**Background**

Walkers and travellers want large negatives from a camera that goes into a coat pocket. We need a folding bellows camera for 6 x 9 pictures on 120 roll film, quick to open and focused by what the user sees. We expect to make 10,000 a year.

**Goals**

- One press opens the camera, and the lens comes to its working place without further setting.
- The lens stands square to the film within 0.2 degrees and central within 0.5 mm.
- It focuses from infinity to 2 m or nearer. The user sees when the subject is sharp and carries no figure from one scale to another.
- A finder shows the picture's limits.
- Speeds are 1/25, 1/50 and 1/100 s, plus exposures held by hand and long ones with the hand off the camera.
- The user can get into the picture, with the camera on a tripod or standing by itself on a table.
- It closes with the lens left at any distance.

**Constraints**

- Folded size: at most 200 x 130 x 60 mm, with everything that stands out. Mass: at most 900 g.
- Film: 120 spools, 66 mm long, with 25 mm flanges and slotted 5 mm end holes; backing paper 63 mm wide, with numbers to be read. Negative: 56 x 84 mm, within 2 mm.
- Lens: supplied as loose glasses in three groups, up to 25 mm across, 105 mm, f/4.5. Behind the second group the full beam is 20.3 mm wide. Either the whole lens moves to focus, or the front glass alone, which needs 0.9 mm for 1.5 m.
- Tripod thread: 1/4-20, for upright and level pictures.
- Opening force: 2 to 10 N, so that it stays shut in a pocket.
- Open, it bears 17 N sideways at the lens, and 10 N pressed down on its front end.
- It is carried in one hand, with jerks of three times its weight.
- No light reaches the film in full sun.

The designer's answer:

## What the brief fixes

The film sets the body. Two spools and an 84 mm gate in line put the spool centres 128 mm apart. With chambers of 12.8 mm radius that makes 153.6 mm, and walls bring the body to 160 mm. It is 80 mm wide and 35 mm thick. The film runs in a 63.4 mm channel, 0.4 mm wider than its paper.

The lens sets the depth: its board stands 105.5 mm in front of the film. All of that has to fold into 60 mm and come back square.

Squareness is the hard target. A tilt of 0.2 degrees moves the focus at the ends of the frame by 42 x tan 0.2° = 0.15 mm, which at f/4.5 is a blur of 0.15 / 4.5 = 0.03 mm.

## Getting the lens out with one press

A lens carriage on rails along the bed is simple, but the user has to draw it out, which is a second action. I let the bed do the work. Two torsion springs swing it down. On each side a link, anchored in the body above the bed's hinge, pulls on the heel of an upright and stands it up. The lens board hangs between the uprights, and its guide pins run in curved slots in two struts. A thin stay steers the board on the way.

The levers are 1 mm steel in layers 1.2 mm apart, so each has 0.2 mm of air. The struts are C45, hardened and tempered; the rest are DC01.

The button works against a coil spring of 0.83 N/mm, compressed by 3.75 mm at rest and 5.45 mm when pressed. That gives 3.1 to 4.5 N, plus the catch's friction.

## Holding it square

Ordinary pivot play is too much. The guide pin lies 13.5 mm below the board's pivot, so 0.1 mm of play there is atan(0.1 / 13.5) = 0.42 degrees, twice the allowance. The play has to be pressed out.

Each link comes to rest on the pin of a brace, which stops the bed. A spring also drives that pin into a 9 degree wedge in the strut. The spring's 8.6 N acts on a 10.5 mm arm and the pin on 58.9 mm, so the pin gets 1.5 N; the wedge turns this into about 9 N before friction. The strut then presses the guide pin against the end of a notch in the upright, while its bent tab holds the upright from the front.

This removes play, not error. Stamped holes don't place the board within 0.2 degrees, so the tabs are set in a jig against the film rails.

With 10 N on the bed's front end, and no help counted from the struts, moments about the hinge and the link's anchor give 10 x 100.5 / 24.5 x 32.2 / 26.0 = 51 N, or 25 N in each brace. The link pulls 3.8 mm to one side of the brace's upper end, so the bending at the rivet's hole there is at most 25 x 3.8 / 0.81 = 117 MPa, against the 140 MPa that DC01 is sure to bear. The front's own weight and the opening springs come on top.

## Focusing without moving the lens

Moving the whole lens for 2 m takes 105² / (2000 - 105) = 5.8 mm, and a slide between the board and the linkage that I have just made stiff. The front glass needs under 1 mm. Its cell runs in an M30 x 2 thread and turns 160 degrees: 2 x 160 / 360 = 0.89 mm, which reaches 1.5 m. A wave spring takes up the thread's play.

## Showing the user what is sharp

A rangefinder in the body could be coupled by a lever, but that lever would have to cross the folding bellows. I send the coupling through the light instead. A swing-out arm on the shutter holds two glass wedges of 0.73 degrees in front of one rangefinder window. The focus wheel's shaft turns them in opposite ways through 115 degrees, 57 to each side of neutral. The image shifts by 4 x 0.73 x sin 57.4° = 2.46 degrees; a 65 mm base at 1.5 m asks atan(65 / 1500) = 2.48. In between, the image follows a sine while the glass moves evenly: when the images of a subject at 8.5 m meet, the lens is set for 7 m. That blurs it by 0.28 / 4.5 = 0.06 mm, so stronger wedges, turned less, are still needed.

One wedge is driven through a 28-tooth idler and the other through two of 14, which fill the same distance and reverse the turn. The price is that the user swings the arm out before focusing and stows it before closing.

The rangefinder's housing also holds a reversed Galilean finder with a mask in the negative's proportions. It has to look past the open bed and the swung-out arm. The picture's edges spread by 28 / 105 = 0.267 sideways and 42 / 105 = 0.4 in height. The bed's front corner is 109 mm ahead of the mask and 36.5 mm from the middle, so the finder's axis must lie at least 36.5 + 109 x 0.267 + 3.8 = 69.4 mm out. The arm's lower edge is 88 mm ahead and 23 mm above the lens axis, so the finder must lie at least 88 x 0.4 + 5.7 - 23 = 17.9 mm below that axis. In a lower housing, 59.5 mm out and 10 mm down, it would fall 10 and 8 mm short and lose a corner to each. I set it 71 mm out and 20 mm down.

## A shutter between the glasses

A curtain at the film would need rollers where the spools are. Five 0.1 mm steel blades between the second and third groups have only the 20.3 mm beam to cover. The case opens to 22.5 mm and the blades to 24 mm. The narrowest hole near them is the middle cell's, 21 mm.

The blade ring takes hard blows. I estimate 110 N where its pin meets the retarder, 3.65 mm above the root: 110 x 3.65 / 1.045 = 384 MPa on a 2.2 mm root. A zinc casting would yield, so the ring is 42CrMo4 at 45 HRC.

## Making 10,000 a year

- **Die castings:** body, shutter case, mechanism plate and housings in aluminium A380; arm, bow, foot, iris ring and scale plate in zinc. They need draft and round corners; threads and fits are cut afterwards.
- **Pressings:** back and bed, drawn from 0.8 mm steel, with their holes pierced last.
- **Stampings:** levers, board, blades and leaf springs. Webs are kept near the sheet's thickness or above, and bends have a radius.
- **Blade ring:** injection moulded in steel, hardened, and ground in the bore.
- **Turned brass:** cells, rings, bushes and the key's spindle. The gears are hobbed.
- **Cold-headed rivets:** their shoulders are longer than the levers are thick, so the joints stay free.
- **Leather:** coverings and strap cut on steel-rule dies; the bellows is a 0.3 mm lined skin creased over a form.

Glasses, prism, spools, screws, clips, wave washers, the back's hinge, the self-timer, the retarder and the loose tripod post are bought.

## Order of assembly

The body gets its bushes, key, rollers, spool pins and catch. The bed is built up with bracket, foot, levers and lens board, then hung in the body and anchored. The struts' tabs are set in the jig and the bellows is glued in. The shutter is built from the iris forwards and fixed to the board by a ring from behind, and infinity is then set against the film. Coverings and rangefinder follow. The back, latch and strap come last. The two front rangefinder windows are weak wedges; they are turned until a far mark's images meet, then cemented.

## Check against the brief

- **One press to open:** one press frees the bed; whether the springs always carry the lens home into the wedges is to be tested.
- **Square within 0.2 degrees, central within 0.5 mm:** the angle is missed as stamped, and to be tested after the jig. The centre isn't shown: the levers' hole tolerances and side play have to be added up.
- **Focus to 2 m, seen by the user:** the reach is met, 1.5 m; what the user sees stays open until the wedges are changed. The wedge gears' centres may need fitting by hand.
- **Finder:** met for distant subjects. The mask's 11.4 x 7.6 mm opening has the negative's 3:2 shape, and its sight lines clear the open bed by 71 - 69.4 = 1.6 mm and the arm by 20 - 17.9 = 2.1 mm. Close subjects are seen from beside the lens: at 2 m the picture is 56 x 2000 / 105 = 1067 mm wide and the finder's view stands 71 mm to the side, 7% of it, so these stay open: the finder needs marks for them.
- **Speeds:** to be tested. A long exposure is ended by turning the speed ring back, which may shake the camera; if it does, a second press has to end it.
- **User in the picture:** self-timer fitted; its delay is to be tested.
- **Standing by itself:** on the back's hinge and a foot 98 mm ahead of it; to be tested.
- **Closing at any distance:** to be tested. I estimate only 0.3 mm between lens rim and bed at 1.5 m. If the tolerances add up to more, the bed must be deeper.
- **Folded size:** met, about 174 x 128 x 50 mm.
- **Mass:** met, 800 g, and about 7 g for the loose tripod post.
- **Film and negative:** met: 56 x 84 mm. Sprung pins hold the 66 mm spools, their 25 mm flanges turn in 25.6 mm chambers, and the numbers show in a 10 mm red window.
- **Full beam:** met, 21 mm at the narrowest.
- **Tripod:** met for level pictures, 1/4-20 in the side; met for upright ones with a small head, or through a post. The bed's 1/4-20 thread lies about 27 mm in front of the body, which reaches lower than the bed, so a wider head strikes it. The box therefore holds a screw-in aluminium post, 12 mm thick and 25 mm long, with 1/4-20 threads; it isn't in the model. Body and hinge reach 82.5 - 59.7 = 22.8 mm below the thread's rim, so they clear the head by 2.2 mm. The post is a loose piece to carry, and its steadiness has to be tested.
- **Opening force:** met, 3.1 to 4.5 N plus friction. The opening springs load the catch with only about 1 N, so friction can't use up the 5.5 N left to the limit of 10.
- **17 N sideways:** to be tested. One upright alone would yield at about 10 N; tied by the board, the two should bear about 20 N, a small margin. If they bend, they need the struts' C45.
- **10 N on the front end:** not shown yet. Weight and springs must go into the braces' sum, and hardened C45 replace DC01 if it passes 140 MPa; the struts are to be tested.
- **Carrying:** to be tested at the strap's wire loops, and at the two feet of the finder's housing, whose top stands 40 mm out from the body and can be knocked.
- **Light-tightness:** to be tested. The bellows is drawn without the card in its pleats, so its folding needs watching too. The red window has no lid yet, and panchromatic film needs one.

design.py (build123d, millimetres) builds the pieces and their assembly, and ends with product, the parts list, where each made piece names the folder of its shop programs. Its other words: bodies: what moves as one, the first standing still; joins: how the copies of a body hold; joints: a tree, each at 0 in the pose drawn; stops: copies that meet at the end of a range; loops: pins that close a linkage; couples: gears, screws, belts and cables; followers: pushed along until they touch; springs: their two ends; order: each copy with the way it comes from, and how far; show: about six seconds of the product at work; pushed: stays until it is moved on; slings: cloth or cord fast to two bodies; in_place: wound, tied or threaded where it sits; yearly: how many are made in a year; spec: the ratings, loads, sizes and flows of such a product; turn: leaves its place by turning; aside: pushed off its place meanwhile. Part 1 of 3:

FILE: design.py
"""Self-erecting 6 x 9 folding camera with a coupled rangefinder, open and standing on its foot."""
from functools import cache
from math import acos, asin, atan2, cos, degrees, dist, inf, radians, sin, tan

from build123d import *

# Body. Heights count from the lens axis, x from the seam between body and back.
AXIS = 82.5
HALF_HEIGHT, HALF_WIDTH, EDGE_ROUND = 80, 40, 2.5
FACETS = [(17.5, 54, 20), (15, 72, 5), (8, HALF_HEIGHT, 4)]  # x, z, corner radius
SHELL, LEATHER, LIP, BORDER = 0.8, 0.5, 39, 4
RAILS, FILM, GATE_WALL = -13.8, -13.5, -12
GATE, FILM_WIDTH = (56, 84), 63.4  # 6 x 9 frame; the channel takes 120 film with its 63 mm paper
RECESS = [(GATE_WALL, 36.9, -49.6, 49.6), (0, 37.1, -49.9, 49.9), (4.5, 37.2, -50.6, 50.6), (8.5, 37.25, -51.9, 52.7), (18, 37.4, -52.1, 52.9)]  # x, half width, floor, roof
SPOOL_Z, SPOOL_END, SPOOL_D = 64, 32.8, 25  # 120 spool
CHAMBER_R, CHAMBER_Y, CORE_R, LEAF_SEAT = 12.8, 37.6, 5.75, 13
BOSS_D, BOSS_Y, BUSH_D, BUSH_PITCH = 13, 40.6, 9, 0.75
TRIPOD_D, TRIPOD_PITCH, TRIPOD_DRILL = 6.35, 1.27, 5.1  # 1/4-20 UNC
ROD_D, ROLLER, SPOOL_GRIP, SPOOL_PUSH, CLIP_T = 2, Vector(-12, 48), 1.2, 4.2, 0.6
KEY_D, KEY_Y, KEY_TURN, CLUTCH_LEG = 7, 44.3, -22, Vector(3.65, SPOOL_Z - 6)
BUTTON, PUSH, CATCH_Z = Vector(10.8, 47), 1.7, 51.7
RED_WINDOW, WINDOW_D, LEAF_RIVET_Z, PLATE_T = (18, 0), 10, 49, 0.8
HINGE_SCREWS = [(4, y) for y in (-25, 0, 25)]
PLATE_SCREWS = [(3, y) for y in (-27, 27)]
LATCH_RIVETS, LATCH_POST, LATCH_FINGER = [(1.3, y) for y in (-21, -5)], (0, 13.5), Vector(-3.25, -13.5)
CURL = Vector(36.5, HALF_HEIGHT + 2)  # y, z of the strap loops' pivots
FINDER_SCREWS, FINDER_BASE = [(9, z) for z in (-30, 30)], 65

# Linkage, in side view: pivots as (x, z), and the distance of each lever from the middle plane.
HINGE, ANCHOR, BRACE_TOP = Vector(15.5, -49), Vector(10.5, -42.9), Vector(5.5, 24)
KNEE, HEEL, TRUNNION = Vector(102, -31.5), Vector(90.5, -37.5), Vector(88, 1.5)
GUIDE, BRACE_PIN, TAB, TAB_ANGLE = Vector(88.7, -12), Vector(32.3, -28.5), Vector(96.6, -18.6), 16
STAY_TOP, STAY_FOOT, SPRING_POST, BRACE_TAIL = Vector(86.5, -8.5), Vector(90, -49), Vector(-10.3, 4), 16
STUD_D, STUD_HEAD, STUD_LENGTH = 1.4, 2.4, 4  # ISO 8746 grooved pin, the post of a brace spring
SHEET, JOGGLE, BRACE_JOGGLE, JOGGLE_ANGLE, SINK, PIN_D = 1, 0.8, 1.4, 25, 0.5, 2.4
STAY_Y, FLANGE_Y, EAR_Y, UPRIGHT_Y, LINK_Y, STRUT_Y, BRACE_Y = 27.8, 28.8, 29.6, 30.8, 32, 33.2, 34.4
BRACE_PAD = BRACE_Y + BRACE_JOGGLE + SHEET + 0.2
BED_END, BED_Y, BED_RIM, BED_SKIN, BED_FLOOR = 116, 36.5, -48, -51.7, -59.2
BED_BUSH, FOOT_X, FOOT_Z, CATCH_PIN_Z = (44.5, 16), 98, -63, -47
BRACKET_X = 114.2
PLEAT, PLEATS, FIRST_PLEAT, BELLOWS_FLANGE, BELLOWS_T = 12.6, 8, -6.6, (35, 44.8), 0.3

# Shutter and lens: z runs forward from the lens board, angles run from the far side over the top.
BOARD_X, MOUNT_D, MOUNT_PITCH, MOUNT_END = 92, 30, 0.5, -5.6  # M30 x 0.5 mount
RING_LENGTH, RING_NOSE, NOTCH = 4, 32.4, 1
CASE_R, CASE_BACK, FLOOR_Z, CASE_TOP, APERTURE_R, TUBE_R = 27.5, 1.6, 2.8, 11.6, 11.25, 17
BLADES, BLADE_T, BLADE_STEP, POST_R, POST_AT, PIN_R, BLADE_PIN = 5, 0.1, 0.12, 23.5, 18, 20.3, 1.5
PIN_SHUT, PIN_OPEN, BLADE_RATIO, BLADE_EDGE = 7, 29.3, 1.5, 12  # the blade ring's pins stand so far past the posts
IRIS_STOPS, IRIS_SET, IRIS_RATIO = (26.3, 24.7, 22.5, 19.2, 14.5, 8), 19.2, 1.25  # the iris ring's pins stand so far short of them, from f/22 to f/4.5
DIVIDER_Z, DIVIDER_T, BLADES_Z, RING_Z, PLATE_Z, DECK_Z, PAWL_Z, TRIGGER_Z = 3.45, 0.4, 4.25, 4.9, 6.25, 7.45, 9.4, 10.5
IRIS_R, RING_R, PLATE_R, GATE_FLAT = 22.3, 22, 26.15, 25.9
COVER_Z, GEAR_Z, FACE_Z, COVER_R = 12.95, 14.2, 18, 26
PILLARS = (40, 140, 220, 320)
TRIGGER_AT, TRIGGER_R, TRIGGER_SWING, TIMER_SWING = 151, 29.3, 18, 20
SETTING_AT, SETTING_ROOT, SETTING_R, SETTING_RANGE = 307, 331, 19.3, (-1.5, 25.5)
TOOTH_AT, BULB_TOOTH_AT, SEAR, SETTING_EYE_R = 149, 166.5, Vector(-21.2, 6.6), 24
PAWL_AT, PAWL_R, PAWL_EYE, TRIP_R, TRIP_AT = 75, 23.3, Vector(-3.9, 3.7), 24.8, 115
RING_PINS, CLOSING_PIN = (56, 184, 286), 130  # for the pawl, the self-timer and the retarder; for the closing spring
SPEED_AT, SPEED_STEP, SPEEDS = 97, 10, 5  # 1/25, 1/50, 1/100, B and T
SOCKET = Vector(-25, 12.5, 6.8)
COVER_LUG_AT, STOP_SCREW_AT, FOCUS_SWING, HELIX_PITCH = 215, 168, 160, 2
WHEEL_AT, DRUM_R, ARM_Z = 64, 9, -5
FOCUS_MODULE, CELL_TEETH, IDLER_TEETH, PINION_TEETH = 0.5, 66, 23, 28
WEDGE_MODULE, SMALL_TEETH, MIDDLE_TEETH, LARGE_TEETH = 0.3, 14, 28, 46

CUT, FLIP = Mode.SUBTRACT, Rot(180, 0, 0)
SIDES = (-1, 1)  # near, far


def polar(r, angle):
    return Vector(r, 0).rotate(Axis.Z, angle)


def bearing(v):
    return degrees(atan2(v.Y, v.X))


def centres(module, *teeth):
    """Distance from the first to the last of a straight row of gears."""
    return module * (sum(teeth) - (teeth[0] + teeth[-1]) / 2)


IDLER = polar(centres(FOCUS_MODULE, CELL_TEETH, IDLER_TEETH), WHEEL_AT)
WHEEL = polar(centres(FOCUS_MODULE, CELL_TEETH, IDLER_TEETH, PINION_TEETH), WHEEL_AT)
DIRECT_TRAIN = (SMALL_TEETH, LARGE_TEETH, MIDDLE_TEETH, LARGE_TEETH)
REVERSE_TRAIN = (SMALL_TEETH, LARGE_TEETH, SMALL_TEETH, SMALL_TEETH, LARGE_TEETH)
_, LARGE_X, MIDDLE_X, ARM_LENGTH = (centres(WEDGE_MODULE, *DIRECT_TRAIN[:n + 1]) for n in range(4))
REVERSER_X = [centres(WEDGE_MODULE, *REVERSE_TRAIN[:n]) for n in (3, 4)]
ARM_SCREWS = [(MIDDLE_X - 0.6, y) for y in (-6.4, 6.4)]
POST_ANGLES, RING_SWING = [POST_AT + 360 * k / BLADES for k in range(BLADES)], PIN_OPEN - PIN_SHUT
BRACE_LENGTH, STAY_LENGTH = (BRACE_TOP - BRACE_PIN).length, (STAY_TOP - STAY_FOOT).length
PAWL, TIMER_PIVOT, TIMER_KNOB = polar(PAWL_R, PAWL_AT), polar(23.2, 201), polar(29.7, 201)
RETARDER_PIVOT, UNIT_SCREWS = polar(23.5, 276), (polar(24, 240), polar(24, 260))
COVER_SCREWS, CASE_SCREWS = [polar(POST_R, a) for a in PILLARS], [polar(24.3, a) for a in (54, 198, 342)]
TRIGGER_KNOB, PAWL_HOOK, SETTING_EYE = polar(TRIGGER_R, TRIGGER_AT), PAWL + PAWL_EYE.rotate(Axis.Z, PAWL_AT), polar(SETTING_EYE_R, SETTING_ROOT)
BULB_PIVOT, BULB_PIN = COVER_SCREWS[2], polar(POST_R, PILLARS[2] + 3 * SPEED_STEP)


# ---- Features that many pieces share

def path(*corners, close=False):
    """A line through corners (x, y), or (x, y, radius) where they are rounded."""
    with BuildLine() as line:
        FilletPolyline(*[c[:2] for c in corners], radius=[c[2] if len(c) > 2 else 0 for c in (corners if close else corners[1:-1])], close=close)
    return line.wire()


def shape(*corners, mode=Mode.ADD):
    face = Face(path(*corners, close=True))
    return BaseSketchObject(face if face.normal_at().Z > 0 else -face, mode=mode)


def radial(*corners):
    """Corners given as (r, angle), or (r, angle, radius)."""
    return [(*tuple(polar(*c[:2]))[:2], *c[2:]) for c in corners]


def mirrored(*corners):
    """The corners and their mirror image about the x axis."""
    return [*corners, *[(c[0], -c[1], *c[2:]) for c in corners[::-1] if c[1]]]


def arc_slot(r, start, end, width, mode=CUT):
    return SlotArc(Edge.make_circle(r, start_angle=start, end_angle=end), width, mode=mode)


def turned(*profile, mode=Mode.ADD):
    """A body of revolution about z from corners (r, z)."""
    return BasePartObject(Solid.revolve(Plane.XZ * Face(path(*profile, close=True)), 360, Axis.Z), mode=mode)


def sector(start, end, *profile, mode=Mode.ADD):
    return BasePartObject(Solid.revolve(Plane.XZ.rotated((0, 0, start)) * Face(path(*profile, close=True)), end - start, Axis.Z), mode=mode)


def rod(d, z0, z1, mode=Mode.ADD):
    return BasePartObject(Solid.make_cylinder(d / 2, z1 - z0, Plane.XY.offset(z0)), mode=mode)


def block(xs, ys, zs, mode=Mode.ADD):
    low, high = Vector(min(xs), min(ys), min(zs)), Vector(max(xs), max(ys), max(zs))
    return BasePartObject(Solid.make_box(*(high - low), Plane(low)), mode=mode)


def across(point, y, side):
    """A place at a side-view point and y from the middle plane, with z pointing outward."""
    return Location(Plane((point.X, side * y, point.Y), x_dir=(1, 0, 0), z_dir=(0, side, 0)))


def rivet_hole(d, z0, z1, tail):
    """A hole from z0 to z1, countersunk for a flush rivet at the low (-1) or high (1) end."""
    near, far = (z0, z1)[::tail]
    turned((0, near), (d / 2, near), (d / 2, far - tail * SINK), (d / 2 + SINK, far), (0, far), mode=CUT)


def drilled(casting, bores):
    """A casting with its bores: place of the mouth, diameter, depth, and "drill", "ream", "tap" or "sink"."""
    with BuildPart() as piece:
        add(casting)
        for place, d, depth, how in bores:
            with Locations(place):
                rivet_hole(d, -depth, 0, 1) if how == "sink" else rod(d, -depth, 0, CUT)
    return piece.part


def k_factor(radius, t):
    return 0.38 if radius <= t else 0.43 if radius <= 3 * t else 0.5


def allowance(angle, radius, t):
    return radians(abs(angle)) * (radius + k_factor(radius, t) * t)


def bend(start, way, width, angle, radius, t):
    """A bend that begins at start and folds what lies beyond it along way: middle, way, width, angle, radius."""
    return Vector(start) + Vector(way) * allowance(angle, radius, t) / 2, Vector(way), width, angle, radius


def chain(start, way, width, t, *runs):
    """Bends one after another from (flat, angle, radius), the outermost first, and the point where the last one ends."""
    bends, point = [], Vector(start)
    for flat, angle, radius in runs:
        bends.insert(0, bend(point + Vector(way) * flat, way, width, angle, radius, t))
        point += Vector(way) * (flat + allowance(angle, radius, t))
    return bends, point


def joggle(start, way, width, up, t=SHEET, step=JOGGLE):
    """Two bends that step a lever aside, and the length that this takes from it."""
    a = radians(JOGGLE_ANGLE)
    ramp = (step - 3 * t * (1 - cos(a))) / sin(a)
    bends, end = chain(start, way, width, t, (0, up * JOGGLE_ANGLE, t), (ramp, -up * JOGGLE_ANGLE, t))
    return bends, (end - Vector(start)).length - 3 * t * sin(a) - ramp * cos(a)


def folded(blank, t, bends):
    """The flat blank, t thick, folded at each of its bends."""
    for middle, way, width, angle, radius in bends:
        half = allowance(angle, radius, t) / 2
        frame = Location(middle, (0, 0, bearing(way)))
        zone = Solid.make_box(2 * half, width, t + 0.02, Plane((-half, -width / 2, -0.01)))
        blank = blank.moved(frame.inverse())
        axis = Axis((-half, 0, t + radius if angle > 0 else -radius), (0, -1 if angle > 0 else 1, 0))
        parts, strips = [], (blank & zone).solids()
        for strip in strips:
            w = strip.volume / (2 * half * t)
            parts.append(Solid.revolve(Face.make_rect(w, t, Plane.YZ.shift_origin((0, strip.center().Y, t / 2)).offset(-half)), abs(angle), axis))
        for solid in (blank - zone).solids():
            beyond = any(solid.is_inside((half + 0.005, strip.center().Y, t / 2)) for strip in strips)
            parts.append(solid.translate((-2 * half, 0, 0)).rotate(axis, abs(angle)) if beyond else solid)
        blank = parts[0].moved(frame).fuse(*[p.moved(frame) for p in parts[1:]], tol=1e-5)
    return Part() + blank


def teeth(module, count):
    """Involute spur teeth, 20 degrees, with the first tooth on the x axis."""
    pitch = module * count / 2
    base, root, tip = pitch * cos(radians(20)), pitch - 1.25 * module, pitch + module
    unroll = lambda r: degrees(tan(acos(min(base / r, 1))) - acos(min(base / r, 1)))
    half = lambda r: 90 / count - degrees(0.08 * module / pitch) + unroll(pitch) - unroll(r)
    edges = []
    for k in range(count):
        up, down = ([polar(r, 360 * k / count + s * half(r)) for r in (root, pitch, tip)[::-s]] for s in SIDES)
        edges += [Edge.make_three_point_arc(*up), Edge.make_line(up[2], down[0]), Edge.make_three_point_arc(*down),
                  Edge.make_line(down[2], polar(root, 360 * (k + 1) / count - half(root)))]
    return BaseSketchObject(Face(Wire(edges)))


def wire(d, line):
    return BasePartObject(Solid.sweep(Face(Wire.make_circle(d / 2, Plane(line @ 0, z_dir=line % 0))), line))


def coil(wire_d, outer, length):
    with BuildPart() as spring:
        rod(outer, 0, length)
        rod(outer - 2 * wire_d, 0, length, CUT)
    return spring.part


def lathed(*profile):
    with BuildPart() as piece:
        turned(*profile)
    return piece.part


# ---- Body, back and film path

def hull(inset):
    """The camera's outside, or a surface that lies inset under it."""
    half = mirrored(*FACETS[::-1])
    with BuildPart() as whole:
        with BuildSketch(Plane.XZ):
            shape(*half, *[(-x, -z, r) for x, z, r in half])
            offset(amount=-inset)
        extrude(amount=HALF_WIDTH - inset, both=True)
        fillet([e for f in whole.faces().filter_by(Axis.Y) for e in f.edges()], EDGE_ROUND - inset)
    return whole.part


def cast_body():
    with BuildPart() as chamber:
        with BuildSketch(Plane.XZ):
            with Locations((0, SPOOL_Z)):
                Circle(CHAMBER_R)
                shape(*mirrored((0, CHAMBER_R), (-16, CHAMBER_R + 0.25)))
        extrude(amount=HALF_WIDTH, both=True)
        with BuildSketch():
            shape(*mirrored((-16, CHAMBER_Y + 0.2), (16, CHAMBER_Y - 0.2)))
        extrude(amount=HALF_HEIGHT, mode=Mode.INTERSECT)
    with BuildPart() as body:
        add(hull(0))
        split(bisect_by=Plane.YZ)
        with BuildSketch(Plane.XZ):  # light trap and film rails inside the back
            shape(*mirrored((0, 79), (-5.5, 78.8), (-5.5, 76.2), (RAILS, 68)))
        extrude(amount=LIP - 1, both=True)
        with BuildSketch(Plane.XZ):
            shape(*mirrored((0, 78), (-5.5, 77.8), (-5.5, 76.2), (RAILS, 68)))
        extrude(amount=LIP, both=True)
        with Locations([across(Vector(0, z), 0, s) for z in (-SPOOL_Z, SPOOL_Z) for s in SIDES]):
            rod(BOSS_D, LIP - 1, BOSS_Y)
        for x, half, floor, roof in RECESS:
            with BuildSketch(Plane.YZ.offset(x)):
                with Locations((0, (floor + roof) / 2)):
                    RectangleRounded(2 * half, roof - floor, 1.2)
        loft(ruled=True, mode=CUT)
        block((RAILS, GATE_WALL), (-GATE[0] / 2, GATE[0] / 2), (-GATE[1] / 2, GATE[1] / 2), CUT)
        for s in SIDES:  # troughs of the film rollers
            with BuildSketch(Plane.XZ):
                shape(*[(ROLLER.X + x, s * (ROLLER.Y + z), r) for x, z, r in ((0, -3, 0), (2.9, -2.8, 1.5), (2.9, 2, 0), (0, 2, 0))])
            extrude(amount=LIP - 1, both=True)
            with BuildSketch(Plane.XZ):
                shape(*[(ROLLER.X + x, s * ROLLER.Y + z, r) for x, z, r in mirrored((-2, 1.75, 0), (1.7, 1.65, 1.5))])
            extrude(amount=FILM_WIDTH / 2, both=True, mode=CUT)
            block((RAILS, -11.3), (-FILM_WIDTH / 2, FILM_WIDTH / 2), (s * ROLLER.Y, s * (ROLLER.Y + 4)), CUT)  # the film's way to an empty spool
            block((0, LEAF_SEAT), (-30, 30), (s * SPOOL_Z - 3.1, s * SPOOL_Z + 3.1), CUT)  # seat of the roll spring
        block((RAILS, FILM), (-FILM_WIDTH / 2, FILM_WIDTH / 2), (-SPOOL_Z, SPOOL_Z), CUT)
        block([LATCH_FINGER.X + s * 1.1 for s in SIDES], (LATCH_FINGER.Y - 2.6, LATCH_FINGER.Y + 0.9), (78, HALF_HEIGHT), CUT)  # blind pocket for the latch's finger
        for point, face, height in ((ANCHOR, BRACE_Y, 5.6), (BRACE_TOP, BRACE_PAD, 5.6), (HINGE, BED_Y + 0.15, 8)):  # pads under the pivots
            for x, grow in ((GATE_WALL, 0.01 * (point.X - GATE_WALL)), (min(point.X + 3, FACETS[0][0] - 0.1), -0.03)):
                with BuildSketch(Plane.YZ.offset(x)):
                    with Locations(((face + LIP - 1) / 2, point.Y)):
                        Rectangle(LIP - 1 - face + 2 * grow, height + 2 * grow)
            pad = loft(mode=Mode.PRIVATE)
            add([pad, pad.mirror(Plane.XZ)])
            body.pending_faces.clear()
        add([chamber.part, chamber.part.mirror(Plane.XY)], mode=CUT)
    return body.part


def side_bore(point, side, d, depth, how):
    face = BOSS_Y if abs(point.Y) == SPOOL_Z else LIP if point.X < 0 else HALF_WIDTH
    return across(point, face, side), d, depth, how


LEAF_SEATS = [Location(Plane((LEAF_SEAT, 0, z), x_dir=(0, 0, 1), z_dir=(-1, 0, 0))) for z in (SPOOL_Z, -SPOOL_Z)]
BODY_BORES = [
    *[side_bore(Vector(0, z), s, BUSH_D, 3.5, "ream") for z in (-SPOOL_Z, SPOOL_Z) for s in SIDES], *[(seat, 1.6, 3.4, "tap") for seat in LEAF_SEATS],
    *[side_bore(p, s, ROD_D, depth, "ream") for p, depth in ((HINGE, 3.8), (ROLLER, 8.5), (Vector(ROLLER.X, -ROLLER.Y), 8.5)) for s in SIDES],
    *[side_bore(p, s, 2.2, 6, "sink") for p in (ANCHOR, BRACE_TOP) for s in SIDES], *[side_bore(SPRING_POST, s, STUD_D, 2.5, "drill") for s in SIDES],
    *[side_bore(Vector(p), 1, 2, 3, "tap") for p in FINDER_SCREWS], side_bore(BUTTON, 1, 3.5, 3, "drill"),
    side_bore(Vector(BUTTON.X, CATCH_Z + 0.4), -1, 2.6, 3.8, "drill"), side_bore(CLUTCH_LEG, -1, 1.2, 3, "drill"),
    *[(Pos(*p, HALF_HEIGHT), 2, 4.5, "tap") for p in PLATE_SCREWS], *[(Pos(*p, -HALF_HEIGHT) * FLIP, 1.6, 4.5, "tap") for p in HINGE_SCREWS]]
LATCH_SLOT = [tuple(LATCH_FINGER + Vector(p))[:2] for p in ((3.6, -2.5), (-1.1, -2.5), (-1.1, 0.6), (0.85, 0.6), (0.85, -0.4), (1.15, -0.4), (3.6, 0.8))]


def make_back():
    with BuildPart() as back:
        add(hull(0))
        add(hull(SHELL), mode=CUT)
        split(bisect_by=Plane.YZ.offset(-0.15), keep=Keep.BOTTOM)
        with Locations([across(Vector(0, z), 0, 1) for z in (-SPOOL_Z, SPOOL_Z)]):
            rod(BOSS_D + 0.6, -BOSS_Y, BOSS_Y, CUT)
        with BuildSketch(Plane.YZ):
            with Locations(RED_WINDOW):
                Circle(WINDOW_D / 2)
            with Locations((0, -LEAF_RIVET_Z), (0, LEAF_RIVET_Z)):
                Circle(1)
        extrude(amount=-20, mode=CUT)
        with BuildSketch(Plane.XY.offset(HALF_HEIGHT)):
            shape(*LATCH_SLOT)
        extrude(amount=-2, mode=CUT)
    return back.part


def flat_pressure_plate():
    with BuildPart() as plate:
        with BuildSketch():
            RectangleRounded(68, 92, 4)
            with Locations(RED_WINDOW):
                Circle(WINDOW_D / 2, mode=CUT)
        extrude(amount=PLATE_T)
    return plate.part, PLATE_T, []

def flat_plate_spring():  # presses with 3 N; its rivets lie beyond the plate's ends
    t, angle, radius = 0.25, 3, 2
    rise = FACETS[0][0] - SHELL + RAILS - PLATE_T - t
    turn = 2 * radius + t
    ramp = (rise - turn * (1 - cos(radians(angle)))) / sin(radians(angle))
    arms = [chain((0, 0), (0, s), 14, t, (8, -angle, radius), (ramp, angle, radius)) for s in SIDES]
    rivet = LEAF_RIVET_Z + arms[1][1].Y - (8 + turn * sin(radians(angle)) + ramp * cos(radians(angle)))
    with BuildPart() as leaf:
        with BuildSketch():
            RectangleRounded(12, 2 * rivet + 6, 2)
            with Locations((0, -rivet)):
                Circle(1, mode=CUT)
            with Locations((0, rivet)):
                SlotCenterToCenter(1, 2.1, rotation=90, mode=CUT)
        extrude(amount=t)
    return leaf.part, t, arms[0][0] + arms[1][0]


ROLL_SPRING_T = 0.2


def flat_roll_spring():  # its two tips bear on the roll and keep it tight
    t, angle, radius = ROLL_SPRING_T, 19, 3
    ramp = (LEAF_SEAT - CORE_R - t - (2 * radius + t) * (1 - cos(radians(angle)))) / sin(radians(angle))
    arms = [chain((0, 0), (0, s), 8, t, (3, angle, radius), (ramp, -angle, radius)) for s in SIDES]
    with BuildPart() as leaf:
        with BuildSketch():
            RectangleRounded(6, 2 * arms[1][1].Y + 5, 1.5)
            Circle(0.85, mode=CUT)
        extrude(amount=t)
    return leaf.part, t, arms[0][0] + arms[1][0]

def flat_red_window():
    return lathed((0, 0), (WINDOW_D / 2 + 2, 0), (WINDOW_D / 2 + 2, 0.3), (0, 0.3)), 0.3, []


def make_back_hinge(side):
    """One leaf of the stock hinge: -1 on the back, 1 on the body, which holds the pin."""
    with BuildPart() as leaf:
        block((side * 1.4, side * 6.2), (-36, 36), (0.75, 1.25))
        for k in range(side < 0, 7, 2):
            with Locations(Location((0, 36 - 72 * k / 7, 0), (90, 0, 0))):
                rod(2.5, 0.1, 72 / 7 - 0.1)
                block((0, side * 1.5), (0.75, 1.25), (0.1, 72 / 7 - 0.1))
        with Locations(Rot(90, 0, 0)):
            rod(1.5, -35.9, 35.9) if side > 0 else rod(1.6, -36, 36, CUT)
        if side > 0:
            with Locations(HINGE_SCREWS):
                rod(1.7, 0, 2, CUT)
    return leaf.part


def make_spool():  # 120 spool
    with BuildPart() as spool:
        turned(*mirrored((2.55, SPOOL_END), (SPOOL_D / 2, SPOOL_END), (SPOOL_D / 2, SPOOL_END - 0.9), (CORE_R, SPOOL_END - 0.9)))
        for s in SIDES:
            block((-4.5, 4.5), (-1.1, 1.1), (s * SPOOL_END, s * (SPOOL_END - 3)), CUT)
    return spool.part


PIN_BUSH_TOP, SPRING_FLOOR = 2.9, -0.2  # from the face of the boss


def make_pin_bush():  # guides the spool pin and holds its spring; knurled where it sits in the body
    seat, end = BUSH_D / 2 + 0.015, CHAMBER_Y - BOSS_Y
    return lathed((3.25, end), (seat - 0.3, end), (seat, end + 0.6), (seat, 0), (6, 0), (6, PIN_BUSH_TOP - 1), (5, PIN_BUSH_TOP), (2.5, PIN_BUSH_TOP), (2.5, SPRING_FLOOR), (3.25, SPRING_FLOOR))


def make_spool_pin():  # pulled out by its knob to change the spool
    r, knob, groove = 2.47, BOSS_Y + PIN_BUSH_TOP - SPOOL_END, CLIP_T + 0.05
    return lathed((0, -SPOOL_GRIP), (r - 0.3, -SPOOL_GRIP), (r, 0.3 - SPOOL_GRIP), (r, 0), (1.6, 0), (1.6, groove), (r, groove), (r, knob), (3, knob), (3, knob + 1.2),
                  (4.5, knob + 2), (4.5, knob + 3.2), (4, knob + 3.7), (0, knob + 3.7))


ROD_END, ROD_R, ROD_SEAT = 38.9, ROD_D / 2 - 0.015, 2.5
ROD_PROFILE = [(ROD_D / 2 + 0.01, -ROD_END), (ROD_D / 2 + 0.01, ROD_SEAT - ROD_END), (ROD_R, ROD_SEAT + 0.5 - ROD_END), (ROD_R, ROD_END - 0.5), (ROD_R - 0.3, ROD_END)]


def make_rod():  # slides in point first, and only its last 2.5 mm are tight
    return lathed((0, -ROD_END), *ROD_PROFILE, (0, ROD_END))


ROLLER_D, ROLLER_WALL, ROLLER_LENGTH, SPACER_LENGTH = 3, 0.4, FILM_WIDTH - 0.4, 36


def fine_tube(length):
    return lathed(*mirrored((ROLLER_D / 2 - ROLLER_WALL, length / 2), (ROLLER_D / 2, length / 2)))


def make_roller():
    return fine_tube(ROLLER_LENGTH)


def make_spacer():  # keeps the opening springs out by the hinge rod's seats
    return fine_tube(SPACER_LENGTH)


TRIPOD_BORES = [(Pos(s * 5.3, 0, 1.4), 1.2, 0.9, "drill") for s in SIDES]


def make_tripod_bush():  # 1/4-20, 5.5 deep
    r = BUSH_D / 2
    with BuildPart() as bush:
        turned((0, -9), (2.05, -9), (2.45, -8.6), (2.45, -7.7), (r - 0.5, -7.7), (r, -7.2), (r, -2.2), (r + 0.015, -2), (r + 0.015, 0),
               (10.4, 0), (10.4, 1.2), (9.6, 2), (8.3, 2), (8.1, 1.7), (7, 1.7), (6.8, 1.4), (TRIPOD_D / 2 + 0.3, 1.4), (TRIPOD_D / 2, 1.1),
               (TRIPOD_D / 2, -4.1), (TRIPOD_DRILL / 2, -4.1), (TRIPOD_DRILL / 2, -6.1), (0, -7.6))
    return drilled(bush.part, TRIPOD_BORES)


def make_key_base():  # knurled where it sits in the body; a spring washer on its top holds the bow
    bore, seat = KEY_D / 2, BUSH_D / 2 + 0.015
    return lathed((bore, -3), (seat - 0.3, -3), (seat, -2.4), (seat, 0), (9.6, 0), (9.6, 0.9), (9.1, 1.3), (7.9, 1.3), (7.6, 1.9), (bore, 1.9))


PIN_TIGHT, PIN_EASY = 1.5, 1.6  # a cross pin sits fast in the one and turns in the other


def pin_bore(d, half, z=0):
    return [(Pos(0, -half, z) * Rot(90, 0, 0), d, 2 * half, "drill")]


SPINDLE_R, SPINDLE_END, BLADE_HALF, BLADE_HEIGHT = KEY_D / 2 - 0.025, SPOOL_END - SPOOL_GRIP - KEY_Y, 1, 1.3  # the blade drives the 120 spool's slot
PILOT_R, PILOT_FILLET = 2.4, 0.8  # centres the spool in its 5.1 bore
CLIP_GROOVE = SPINDLE_END + BLADE_HEIGHT + 1.4
SPINDLE_PROFILE = [(0, SPINDLE_END), (SPINDLE_R, SPINDLE_END), (SPINDLE_R, CLIP_GROOVE), (2.5, CLIP_GROOVE), (2.5, CLIP_GROOVE + 0.75), (SPINDLE_R, CLIP_GROOVE + 0.75),
                   (SPINDLE_R, -1.75), (4, -1.75), (4, 1.2), (2.4, 1.2), (2.4, 3, 1.6), (0, 3)]
SPINDLE_BORES, BOW_BORES = pin_bore(PIN_EASY, 4), pin_bore(PIN_TIGHT, 6.3)


def make_key_spindle():
    with BuildPart() as spindle:
        turned(*SPINDLE_PROFILE)
        with BuildSketch(Plane.XY.offset(SPINDLE_END)) as cheeks:
            Rectangle(10, 10)
            Rectangle(10, 2 * BLADE_HALF, mode=CUT)
            Circle(PILOT_R, mode=CUT)
            fillet([v for v in cheeks.vertices() if 1 < abs(v.X) < PILOT_R and v.Y], PILOT_FILLET)
        extrude(amount=BLADE_HEIGHT, mode=CUT)
    return drilled(spindle.part, SPINDLE_BORES)


def cast_key_bow():
    with BuildPart() as bow:
        with BuildSketch():
            shape(*mirrored((0, 6.3), (1.4, 6.3), (4, 11.5, 1), (10.8, 12, 1.5), (17, 0, 17)))
            shape(*mirrored((3.2, 4.6), (5.6, 9, 0.6), (9.2, 9.3, 0.8), (13.6, 0, 13)), mode=CUT)
            with BuildSketch(mode=Mode.ADD):
                Circle(6.3)
                split(bisect_by=Plane.YZ)
        extrude(amount=1.3, both=True)
        with Locations(Rot(90, 0, 0)):
            rod(2.6, -6.3, 6.3)
        rod(8.7, -2, 2, CUT)
    return bow.part


CLUTCH_WIRE, CLUTCH_TURNS, CLUTCH_HOOK, CLUTCH_KNEE, CLUTCH_Y = 0.5, 4, 2.4, 0.6, 37.25


def make_clutch_spring():  # wound 0.15 tighter than the spindle, which it grips when the key is turned back
    reach, r = SPOOL_Z - CLUTCH_LEG.Y, CLUTCH_LEG.X
    with BuildPart() as spring:
        add(coil(CLUTCH_WIRE + 0.04, 2 * r + CLUTCH_WIRE + 0.04, (CLUTCH_TURNS + 1) * CLUTCH_WIRE).translate((0, 0, -(CLUTCH_TURNS + 0.4) * CLUTCH_WIRE)))
        wire(CLUTCH_WIRE, Plane.YZ.offset(r) * path((0, 0), (-reach, 0, CLUTCH_KNEE), (-reach, CLUTCH_HOOK)))
    return spring.part


def make_button():
    return lathed((0, -1.1), (1.6, -1.1), (1.6, -0.8), (1, -0.8), (1, 0), (1.7, 0), (1.7, 2.9 + PUSH), (2.45, 2.9 + PUSH), (2.45, 6.85), (3.3, 6.85), (3.3, 8.2, 0.8), (0, 8.2))


CATCH_Y = 37.1  # outer face of the catch's leg


def flat_catch():  # hooks the pin on the bed's bracket
    t, radius, tip = 0.8, 0.8, PUSH + 0.1 - HALF_WIDTH
    leg = bend((0, CATCH_Y - t - radius), (0, 1), 8, -90, radius, t)
    eye = CATCH_Y - t - radius + allowance(90, radius, t) + CATCH_Z - radius - BUTTON.Y
    with BuildPart() as catch:
        with BuildSketch():
            shape((-2.1, eye), (-2.1, tip + 4, 1), (-1.1, tip + 3, 1), (-1.1, tip, 0.5), (1.1, tip, 0.5), (1.1, tip + 3, 1), (1.8, tip + 4, 1), (1.8, -3.6, 0.5), (6.4, -3.6, 0.8), (6.4, -1.4), (4, 0.4), (3.55, 0.4),
                  (3.55, -0.9, 0.4), (1.8, -0.9, 0.4), (1.8, eye))
            with Locations((0, eye)):
                Circle(3.3)
                Circle(1, mode=CUT)
        extrude(amount=t)
    return catch.part, t, [leg]


# ---- Strap and back latch

def flat_strap_plate():
    half, radius = 5.2, 0.8
    wall = half + allowance(90, radius, SHEET)
    curls = [bend((0, s * CURL.X), (0, s), 11, 285, 1, SHEET) for s in SIDES]
    end = CURL.X + allowance(285, 1, SHEET) + 0.02
    with BuildPart() as plate:
        with BuildSketch():
            Rectangle(2 * half, 2 * end)
            shape(*mirrored((0, 34), (wall + 0.8, 34, 0.4), (wall + 3.6, 0, 180)))
            mirror(about=Plane.YZ)
            with Locations(PLATE_SCREWS):
                Circle(1.1, mode=CUT)
            with Locations(LATCH_FINGER + (0, -1)):
                RectangleRounded(1.8, PUSH + 1.5, 0.4, mode=CUT)
        extrude(amount=SHEET)
        with Locations(*LATCH_RIVETS, LATCH_POST):
            rivet_hole(1.5, 0, SHEET, -1)
    return plate.part, SHEET, curls + [bend((s * half, 0), (s, 0), 69, 90, radius, SHEET) for s in SIDES]


def flat_latch():  # it covers the strap plate's slot against light; its finger lies between its two rivets, and reaches right through the back's rim
    t, radius, half = 0.8, 0.5, 0.7
    root, arc = LATCH_FINGER.Y - t / 2 - radius, allowance(90, radius, t)
    x, tip, end = LATCH_FINGER.X, root + arc + 2.3, LATCH_RIVETS[0][1] - 2.3
    finger = [(x + half + t, root - 0.8, 0.3), (x + half, root - 0.8, 0.3), (x + half, tip, 0.3), (x - half, tip, 0.3), (x - half, root - 0.8, 0.3), (-4.8, root - 0.8, 0.4), (-4.8, end, 1)]
    with BuildPart() as latch:
        with BuildSketch():
            shape(*finger, (4.8, end, 1), (4.8, -1, 1), (2.5, -1, 0.4), (2.5, arc + 2.5, 1), (-2.5, arc + 2.5, 1), (-2.5, -1, 0.4), (x + half + t, -2, 1))
            with Locations([(x, y + PUSH / 2) for x, y in LATCH_RIVETS]):
                SlotCenterToCenter(PUSH - 0.1, 2.3, rotation=90, mode=CUT)
            with Locations((0, arc + 1.3)):  # eye for the lock spring
                Circle(t / 2, mode=CUT)
        extrude(amount=t)
    return latch.part, t, [bend((x, root), (0, 1), 2, -90, radius, t), bend((0, 0), (0, 1), 6, 90, radius, t)]


LOOP_WIRE, LOOP_WIDTH, LOOP_LENGTH, LOOP_R, LOOP_GAP, LOOP_RISE = 1.6, 16, 14.3, 1.8, 0.2, 24


def make_strap_loop():
    w = LOOP_WIDTH / 2
    with BuildPart() as loop:
        wire(LOOP_WIRE, path((LOOP_GAP, 0), (w, 0, LOOP_R), (w, LOOP_LENGTH, LOOP_R), (-w, LOOP_LENGTH, LOOP_R), (-w, 0, LOOP_R), (-LOOP_GAP, 0)))
    return loop.part


STRAP_Z = 90.4


def flat_strap():  # each end goes round a loop and is stitched back on itself
    t, width = 1.2, 13
    ends = [chain((0, 0), (0, s), width + 1, t, (1, -9, 200), (1.5, -180, t), (10.5, -12, 4), (6.4, 17, 4)) for s in SIDES]
    with BuildPart() as strap:
        with BuildSketch():
            RectangleRounded(width, 2 * ends[1][1].Y + 6, 1.5)
        extrude(amount=t)
    return strap.part, t, ends[0][0] + ends[1][0]


# ---- Leather coverings

def flat_side_cover(holes=()):
    half = [(x - BORDER, z - BORDER * n / 3, 2) for n, (x, z, _) in enumerate(FACETS[:2])] + [(FACETS[2][0] - BORDER / 2, HALF_HEIGHT - BORDER, 2)]
    with BuildPart() as cover:
        with BuildSketch():
            shape(*mirrored((0.1, HALF_HEIGHT - BORDER), *half[::-1]))
            with Locations((0, SPOOL_Z), (0, -SPOOL_Z)):
                Circle(BOSS_D / 2 + 0.3, mode=CUT)
            for point, d in holes:
                with Locations(point):
                    Circle(d / 2, mode=CUT)
        extrude(amount=LEATHER)
    return cover.part, LEATHER, []


def flat_finder_side_cover():
    return flat_side_cover([(BUTTON, 7), *[(p, 6) for p in FINDER_SCREWS]])


FACET_ANGLES = [degrees(atan2(a[0] - b[0], b[1] - a[1])) for a, b in zip(FACETS, FACETS[1:])]
FACET_TURNS = [FACET_ANGLES[0], FACET_ANGLES[1] - FACET_ANGLES[0], 90 - FACET_ANGLES[1]]
FACET_ROUNDS = [r * tan(radians(a / 2)) for (_, _, r), a in zip(FACETS, FACET_TURNS)]
FACET_FLATS = [dist(FACETS[n][:2], FACETS[n + 1][:2]) - FACET_ROUNDS[n] - FACET_ROUNDS[n + 1] for n in (0, 1)]
COVER_WIDTH = 2 * (HALF_WIDTH - EDGE_ROUND) - 1


def flat_front_cover():
    bends, end = chain((0, 0), (0, 1), COVER_WIDTH + 1, LEATHER, (FACET_FLATS[0], -FACET_TURNS[1], FACETS[1][2]))
    with BuildPart() as cover:
        block((-COVER_WIDTH / 2, COVER_WIDTH / 2), (1.2, end.Y + FACET_FLATS[1]), (0, LEATHER))
    return cover.part, LEATHER, bends


def flat_back_cover():
    runs = (FACETS[0][1] - FACET_ROUNDS[0], -FACET_TURNS[0], FACETS[0][2]), (FACET_FLATS[0], -FACET_TURNS[1], FACETS[1][2])
    ends = [chain((0, 0), (0, s), COVER_WIDTH + 1, LEATHER, *runs) for s in SIDES]
    with BuildPart() as cover:
        with BuildSketch():
            RectangleRounded(COVER_WIDTH, 2 * (ends[1][1].Y + FACET_FLATS[1]), 1)
            with Locations((-RED_WINDOW[0], RED_WINDOW[1])):
                Circle(WINDOW_D / 2, mode=CUT)
            with Locations((0, -LEAF_RIVET_Z), (0, LEAF_RIVET_Z)):
                Circle(2, mode=CUT)
        extrude(amount=LEATHER)
    return cover.part, LEATHER, ends[0][0] + ends[1][0]


# ---- Bed and linkage
# As the bed drops, the links pull the uprights erect, and the lens board's guide pins run along the struts' slots. Each brace's pin then
# stops its link and wedges its strut down. That drives the guide pin against the end of the upright's notch, while the strut's tab
# holds the upright from the front, so no play is left. The tabs are set in a jig, with the lens board square to the film rails.

@cache
def dish(inset, top):
    """The bed's outside up to the height top, or a surface that lies inset under it."""
    floor, skin = BED_FLOOR + inset, BED_SKIN + inset
    slope = lambda a, b: [v + inset * tan(atan2(BED_SKIN - BED_FLOOR, abs(b - a)) / 2) * (1 if b > a else -1) for v in (a, b)]
    (x0, x1), (x3, x2), (y1, y0) = slope(25, 35), slope(113.7, 108.5), slope(34.2, 29.5)
    with BuildPart() as tray:
        block((0, BED_END - inset), (inset - BED_Y, BED_Y - inset), (skin, top))
        fillet(tray.edges().filter_by(Axis.Z).group_by(Axis.X)[-1], 2.6 - inset)
        fillet([e for e in tray.faces().sort_by(Axis.Z)[0].edges() if e.center().X > 1], 1.6 - inset)
    with BuildPart() as belly:
        for z, rear, front, half in ((floor, x1, x2, y0), (2 * skin - floor, 2 * x0 - x1, 2 * x3 - x2, 2 * y1 - y0)):
            with BuildSketch(Plane.XY.offset(z)):
                shape(*mirrored((rear, half), (front, half)))
        loft()
        fillet(belly.edges().filter_by_position(Axis.Z, floor + 1, skin + 1), 5 - inset)
        fillet(belly.faces().sort_by(Axis.Z)[0].edges(), 3 - inset)
        split(bisect_by=Plane.XY.offset(skin), keep=Keep.BOTTOM)
    with BuildPart() as bed:
        add([tray.part, belly.part])
        fillet(bed.faces().filter_by(Plane.XY).sort_by(Axis.Z)[1].inner_wires()[0].edges(), 1 + inset)
    return bed.part


def make_bed():
    ear = HINGE.Y - BED_SKIN
    with BuildPart() as bed:
        add(dish(0, BED_RIM + 3))
        add(dish(SHELL, BED_RIM + 3), mode=CUT)
        with BuildSketch(Plane.XZ):
            shape((HINGE.X - 0.8, BED_FLOOR - 1), (BED_END + 1, BED_FLOOR - 1), (BED_END + 1, BED_RIM), (HINGE.X + 4, BED_RIM, 2),
                  (HINGE.X + 2, HINGE.Y + ear, 2), (HINGE.X - ear, HINGE.Y + ear, 2.4), (HINGE.X - ear, HINGE.Y - 1, 1), (HINGE.X - 0.8, BED_SKIN))
            with Locations(HINGE):
                Circle(ROD_D / 2 + 0.05, mode=CUT)
        extrude(amount=BED_Y + 1, both=True, mode=Mode.INTERSECT)
        for point, d in BED_HOLES:
            with Locations(point):
                rod(d, BED_FLOOR, BED_SKIN, CUT)
    return bed.part


BED_HOLES, COVER_HOLE = [(BED_BUSH, 8.5), ((FOOT_X, 0), 3)], 11


def make_bed_cover():
    with BuildPart() as cover:
        add(dish(-LEATHER, BED_RIM))
        add(dish(0, BED_RIM), mode=CUT)
        split(bisect_by=Plane.XY.offset(BED_SKIN - 1.3), keep=Keep.BOTTOM)
        with Locations([point for point, _ in BED_HOLES]):
            rod(COVER_HOLE, BED_FLOOR - 1, BED_SKIN, CUT)
    return cover.part


def make_bed_bush():  # 1/4-20
    bore = TRIPOD_D / 2
    return lathed((bore, -0.5), (4.9, -0.5), (4.9, 0), (4.25, 0), (4.25, SHELL), (5.8, SHELL), (5.8, 5), (5.3, 5.5), (bore, 5.5))


STUD_PIVOT = FOOT_Z - BED_FLOOR
STUD_FLAT = 1.7  # a spring washer on each flat holds the foot
STUD_PROFILE = [(0, STUD_PIVOT - 2), (2.7, STUD_PIVOT - 2), (2.7, -1), (4.5, -1), (4.5, 0), (1.5, 0), (1.5, SHELL), (2.2, SHELL), (2.2, SHELL + 0.5), (0, SHELL + 0.5)]
STUD_BORES, FOOT_BORES = pin_bore(PIN_EASY, STUD_FLAT, STUD_PIVOT), pin_bore(PIN_TIGHT, 6)


def make_foot_stud():
    with BuildPart() as stud:
        turned(*STUD_PROFILE)
        for s in SIDES:
            block((-3, 3), (s * STUD_FLAT, s * 3), (STUD_PIVOT - 2, -1), CUT)
    return drilled(stud.part, STUD_BORES)


def cast_foot():
    tip, heel = AXIS + FOOT_Z, BED_FLOOR - 1 - FOOT_Z
    with BuildPart() as foot:
        with BuildSketch():
            shape(*mirrored((0, 6), (tip, 4.8, 4.4)))
        extrude(amount=1.3, both=True)
        block((-heel, 0), (-6, 6), (0, 1.3))  # stops the foot upright
        with Locations(Rot(90, 0, 0)):
            rod(2.6, -6, 6)
        block((-heel, 3.5), (-2.1, 2.1), (-2, 2), CUT)
        with BuildSketch(Plane.XY.offset(0.7), Plane.XY.offset(-1.3)):
            shape(*mirrored((4.5, 4.2, 1), (tip - 1.5, 3.4, 3)))
        extrude(amount=0.6, mode=CUT)
    return foot.part


BRACKET_ROOT = EAR_Y + SHEET - 2  # where the bracket's front wall bends into its ears
PANEL, PANELS = (10, 4, 1, 0.4), [(Vector(s * 44, -44.5), -s * 18) for s in SIDES]  # length, width, radius, depth; place in the flat, angle


def flat_bracket():
    """Drawn from the front: the wall in the middle, an ear with its welded foot to each side."""
    arc, radius = allowance(90, 1, SHEET), 5
    lay = lambda x, z, *r: (BRACKET_ROOT + arc + BRACKET_X - 2 - x, z, *r)
    knee = BED_FLOOR + SHELL + SHEET + radius
    toe = knee - allowance(90, radius, SHEET) - 6
    half = [(0, -48.5), (5, -48.5, 2), (14, -48.3, 8), (22.5, -42.7, 5), lay(111, -42.7, 3), lay(107.3, -38, 4), lay(106.3, -27, 4), lay(99, -27, 3), lay(88.4, -43, 2),
            lay(85.7, -49, 2), lay(85.7, knee + 1.5, 0.6), lay(90, knee + 1.5, 0.6), lay(90, toe, 1), lay(104, toe, 1), lay(104, -50.6, 0.6), (0, -50.6)]
    with BuildPart() as bracket:
        with BuildSketch():
            shape(*half)
            mirror(about=Plane.YZ)
            with Locations((0, CATCH_PIN_Z)):
                Circle(2)
                Circle(0.75, mode=CUT)
        extrude(amount=SHEET)
        for s in SIDES:
            with Locations((s * lay(*KNEE)[0], KNEE.Y)):
                rivet_hole(2, 0, SHEET, -1)
        for z, mode in ((0, Mode.ADD), (SHEET, CUT)):  # stiffening panels
            with BuildSketch(Plane.XY.offset(z)), Locations([Location(at, (0, 0, angle)) for at, angle in PANELS]):
                RectangleRounded(PANEL[0] + 2 * PANEL[3], PANEL[1] + 2 * PANEL[3], PANEL[2] + PANEL[3])
            extrude(amount=PANEL[3], dir=(0, 0, -1), taper=45, mode=mode)
        with Locations(lay(*STAY_FOOT)[:2]):
            rivet_hole(1.5, 0, SHEET, 1)
    feet = [bend((s * lay(97, 0)[0], knee), (0, -1), 15, -90, radius, SHEET) for s in SIDES]
    return bracket.part, SHEET, feet + [bend((s * BRACKET_ROOT, -46.5), (s, 0), 10, -90, 1, SHEET) for s in SIDES]


def along_tab(u, v, *radius):
    """A corner u beyond the face of the strut's tab and v up along it."""
    return (*tuple(TAB + Vector(u, v).rotate(Axis.Z, TAB_ANGLE))[:2], *radius)

def flat_upright(side):
    bends, loss = joggle(Vector(92, -25.7) - KNEE, (0, 1), 24, side)
    up, swing = Vector(0, loss), GUIDE - TRUNNION
    seat = [(x, z + loss, r) for x, z, r in (along_tab(0, -1.5, 0), along_tab(0, 1.2, 1))]
    with BuildPart() as upright:
        with BuildSketch(), Locations(-KNEE):
            shape((86.6, -44.2, 3.6), (107.7, -34.1, 3.5), (104.4, -26.9, 3), (101.2, -27.6, 2), (97.4, -22.4, 3), *seat, (94.6, -14, 3), (90.2, 4.4, 2.2), (85.3, 4.4, 2.4),
                  (85.3, -24, 5), (86.6, -28.5, 3))
            with Locations(KNEE):
                Circle(1.55, mode=CUT)
            with Locations(TRUNNION + up):
                Circle(1.15, mode=CUT)
                arc_slot(swing.length, bearing(swing) - 25, bearing(swing) - degrees(0.2 / swing.length), PIN_D + 0.4)  # its end stops the guide pin
        extrude(amount=SHEET)
        with Locations(HEEL - KNEE):
            rivet_hole(2, 0, SHEET, side)
    return upright.part, SHEET, bends


LINK_SLOT = [(27.6, -31.6), (26.1, -35.9, 5), (20.6, -38.8, 8), (18.2, -41.2)]

def flat_link():  # the slot's upper wall rests on the brace's pin and stops the open bed
    lock = bearing(BRACE_PIN - BRACE_TOP)
    with BuildPart() as link:
        with BuildSketch(), Locations(-ANCHOR):
            shape((ANCHOR.X, ANCHOR.Y - 3.2), (83, -45.7, 22), (92.6, -40.7), (88.6, -34.2), (78, -38.2, 18), (39.5, -36.6, 4), (36, -33, 2), (38, -29, 3), (37, -24.7, 2),
                  (31, -24.8, 8), (23, -28.5, 8), (ANCHOR.X - 1.8, ANCHOR.Y + 2.6))
            for point, r in ((ANCHOR, 3.2), (HEEL, 3.85)):
                with Locations(point):
                    Circle(r)
                    Circle(1.55, mode=CUT)
            with Locations(BRACE_TOP):
                arc_slot(BRACE_LENGTH + 0.7, lock - 5, lock + 0.8, PIN_D + 1.4)
            SlotArc(path(*LINK_SLOT), PIN_D + 1.4, mode=CUT)
        extrude(amount=SHEET)
    return link.part, SHEET, []


GUIDE_SLOT = [(89.22, -11.34), (88.1, -18.2, 4.6), (74, -19.2, 20), (59, -25.9, 30), (39, -22.1, 8), (29, -23.4)]  # the rear wall of its steep end bears on the guide pin
BRACE_SLOT = [(33.2, -27.34), (28.7, -30.65, 2.6), (26.5, -38.3, 7), (20.5, -40.3, 8), (16.4, -39.9)]  # its upper end is a 9 degree wedge under the brace's pin


def flat_strut(side):
    radius, half = 1.5, 2.2
    tip = allowance(90, radius, SHEET) - 0.1
    with BuildPart() as strut:
        with BuildSketch(), Locations(-ANCHOR):
            shape((ANCHOR.X, ANCHOR.Y - 3.2), (26.5, -45.6, 16), (39.5, -30.2, 10), (66, -28.6, 40), (86, -22.2, 20), along_tab(-3.2, -half, 5), along_tab(tip, -half, 0.5), along_tab(tip, half, 0.5),
                  along_tab(-3.1, half, 1), (92.9, -8, 3.8), (86, -8, 3), (84.2, -13.6, 2), (32.3, -18.8, 1.1), (32.3, -24.6), (24, -25.2, 6), (ANCHOR.X - 3.2, -37.5, 6), (ANCHOR.X - 3.2, ANCHOR.Y))
            with Locations(ANCHOR):
                Circle(3.2)
                Circle(1.55, mode=CUT)
            for slot in (GUIDE_SLOT, BRACE_SLOT):
                SlotArc(path(*slot), PIN_D + 0.8, mode=CUT)
        extrude(amount=SHEET)
    return strut.part, SHEET, [bend(Vector(along_tab(-radius, 0)) - ANCHOR, polar(1, TAB_ANGLE), 6, 90 * side, radius, SHEET)]


def flat_brace():
    bends, loss = joggle((4.4, 0), (1, 0), 10, 1, step=BRACE_JOGGLE)
    top = BRACE_LENGTH + loss
    with BuildPart() as brace:
        with BuildSketch():
            shape(*mirrored((-3.8, 3.7, 3.6), (top + 2.5, 4, 3), (top + 8, 1.7, 3), (top + BRACE_TAIL + 1.7, 1.7, 1.6)))
            for x, d in ((0, 2), (top, 3.1), (top + BRACE_TAIL, 1)):
                with Locations((x, 0)):
                    Circle(d / 2, mode=CUT)
        extrude(amount=SHEET)
    return brace.part, SHEET, bends


def flat_stay():  # steers the lens board while it folds; once open, the guide pins hold it
    t = 0.8
    bends, loss = joggle((20, 0), (1, 0), 6, 1, t)
    with BuildPart() as stay:
        with BuildSketch():
            SlotCenterPoint(((STAY_LENGTH + loss) / 2, 0), (0, 0), 4.2)
            with Locations((0, 0), (STAY_LENGTH + loss, 0)):
                Circle(1.15, mode=CUT)
        extrude(amount=t)
    return stay.part, t, bends


def flat_lens_board():
    radius = 0.8
    root, arc = FLANGE_Y - radius, allowance(90, radius, SHEET)
    lay = lambda x, z, *r: (root + arc + BOARD_X - SHEET - radius - x, z, *r)
    flange = [lay(85, 13, 1), lay(85, -4), lay(84.3, -9.5, 2), lay(87, -14.7, 2), lay(91.4, -14.7, 2), lay(91.4, -10.5, 1), lay(90.1, -8.5, 1), lay(90.1, 5.5, 0.5)]
    with BuildPart() as board:
        with BuildSketch():
            shape((0, 19.5), (14, 19.5, 6), (root - 1.5, 13, 2), *flange, (root - 1.5, 5.5, 0.5), (root - 1.5, -10, 3), (14, -19.5, 6), (0, -19.5))
            mirror(about=Plane.YZ)
            Circle(MOUNT_D / 2 + 0.05, mode=CUT)
            with Locations(CASE_SCREWS[-1]):  # takes the head of the shutter's locating screw
                Circle(1.55, mode=CUT)
        extrude(amount=SHEET)
        for point, d in ((TRUNNION, 1.5), (GUIDE, 2)):
            with Locations([(s * lay(*point)[0], point.Y) for s in SIDES]):
                rivet_hole(d, 0, SHEET, -1)
        with Locations(lay(*STAY_TOP)[:2]):
            rivet_hole(1.5, 0, SHEET, 1)
    return board.part, SHEET, [bend((s * root, 9.25), (s, 0), 7.52, -90, radius, SHEET) for s in SIDES]


def creases(middle):
    """A pair of fine ribs about this place on a side of the bellows, as (place, height)."""
    return [(middle + 0.8 * s + 0.25 * n, 0.15 * (n == 0)) for s in SIDES for n in (-1, 0, 1)]


def pleats(inset):
    """The bellows' tapered, pleated outside from the gate to the lens board, or a surface that lies inset under it."""
    folds = [(GATE_WALL, FLANGE_Y, 43.5), (GATE_WALL + BELLOWS_T, FLANGE_Y, 43.5)]
    for k in range(2 * PLEATS):  # no fold is wider than the lens board, whose flanges close round it
        x, ridge = FIRST_PLEAT + k * PLEAT / 2, k % 2 == 0
        folds.append((x, min(31.8 - 0.12 * x, FLANGE_Y) - (2.6 if k else 1.3) * ridge, min(39.9 - 0.28 * x + 4 * ridge, BELLOWS_FLANGE[1])))
    folds[-1] = (folds[-1][0], 20.5, 18.8)
    folds.append((BOARD_X - SHEET, 19.5, 19))
    with BuildPart() as tube:
        for x, half_width, half_height in folds:
            w, h, corner = half_width - inset, half_height - inset, 2.6 - 0.6 * inset
            quarter = [*[(w + rib, z) for z, rib in creases(17.6 - 0.13 * x)], (w, h - corner), (w - corner, h), *[(y, h + rib) for y, rib in creases(12.2 - 0.065 * x)[::-1]]]
            with BuildSketch(Plane.XY.offset(x - GATE_WALL)):
                Polygon(*mirrored(*quarter, *[(-y, z) for y, z in quarter[::-1]]), align=None)
        loft(ruled=True)
    return tube.part


def bellows_hollow():
    front = BOARD_X - SHEET - BELLOWS_T - GATE_WALL
    with BuildPart() as hollow:
        add(pleats(0.95 * BELLOWS_T))
        split(bisect_by=Plane.XY.offset(front), keep=Keep.BOTTOM)
        rod(RING_NOSE + 0.4, front, front + 3)
    return hollow.part


def make_bellows():
    with BuildPart() as bellows:
        add(pleats(0))
        with BuildSketch():
            Rectangle(2 * BELLOWS_FLANGE[0], 2 * BELLOWS_FLANGE[1])
        extrude(amount=BELLOWS_T)
        add(bellows_hollow(), mode=CUT)
    return bellows.part
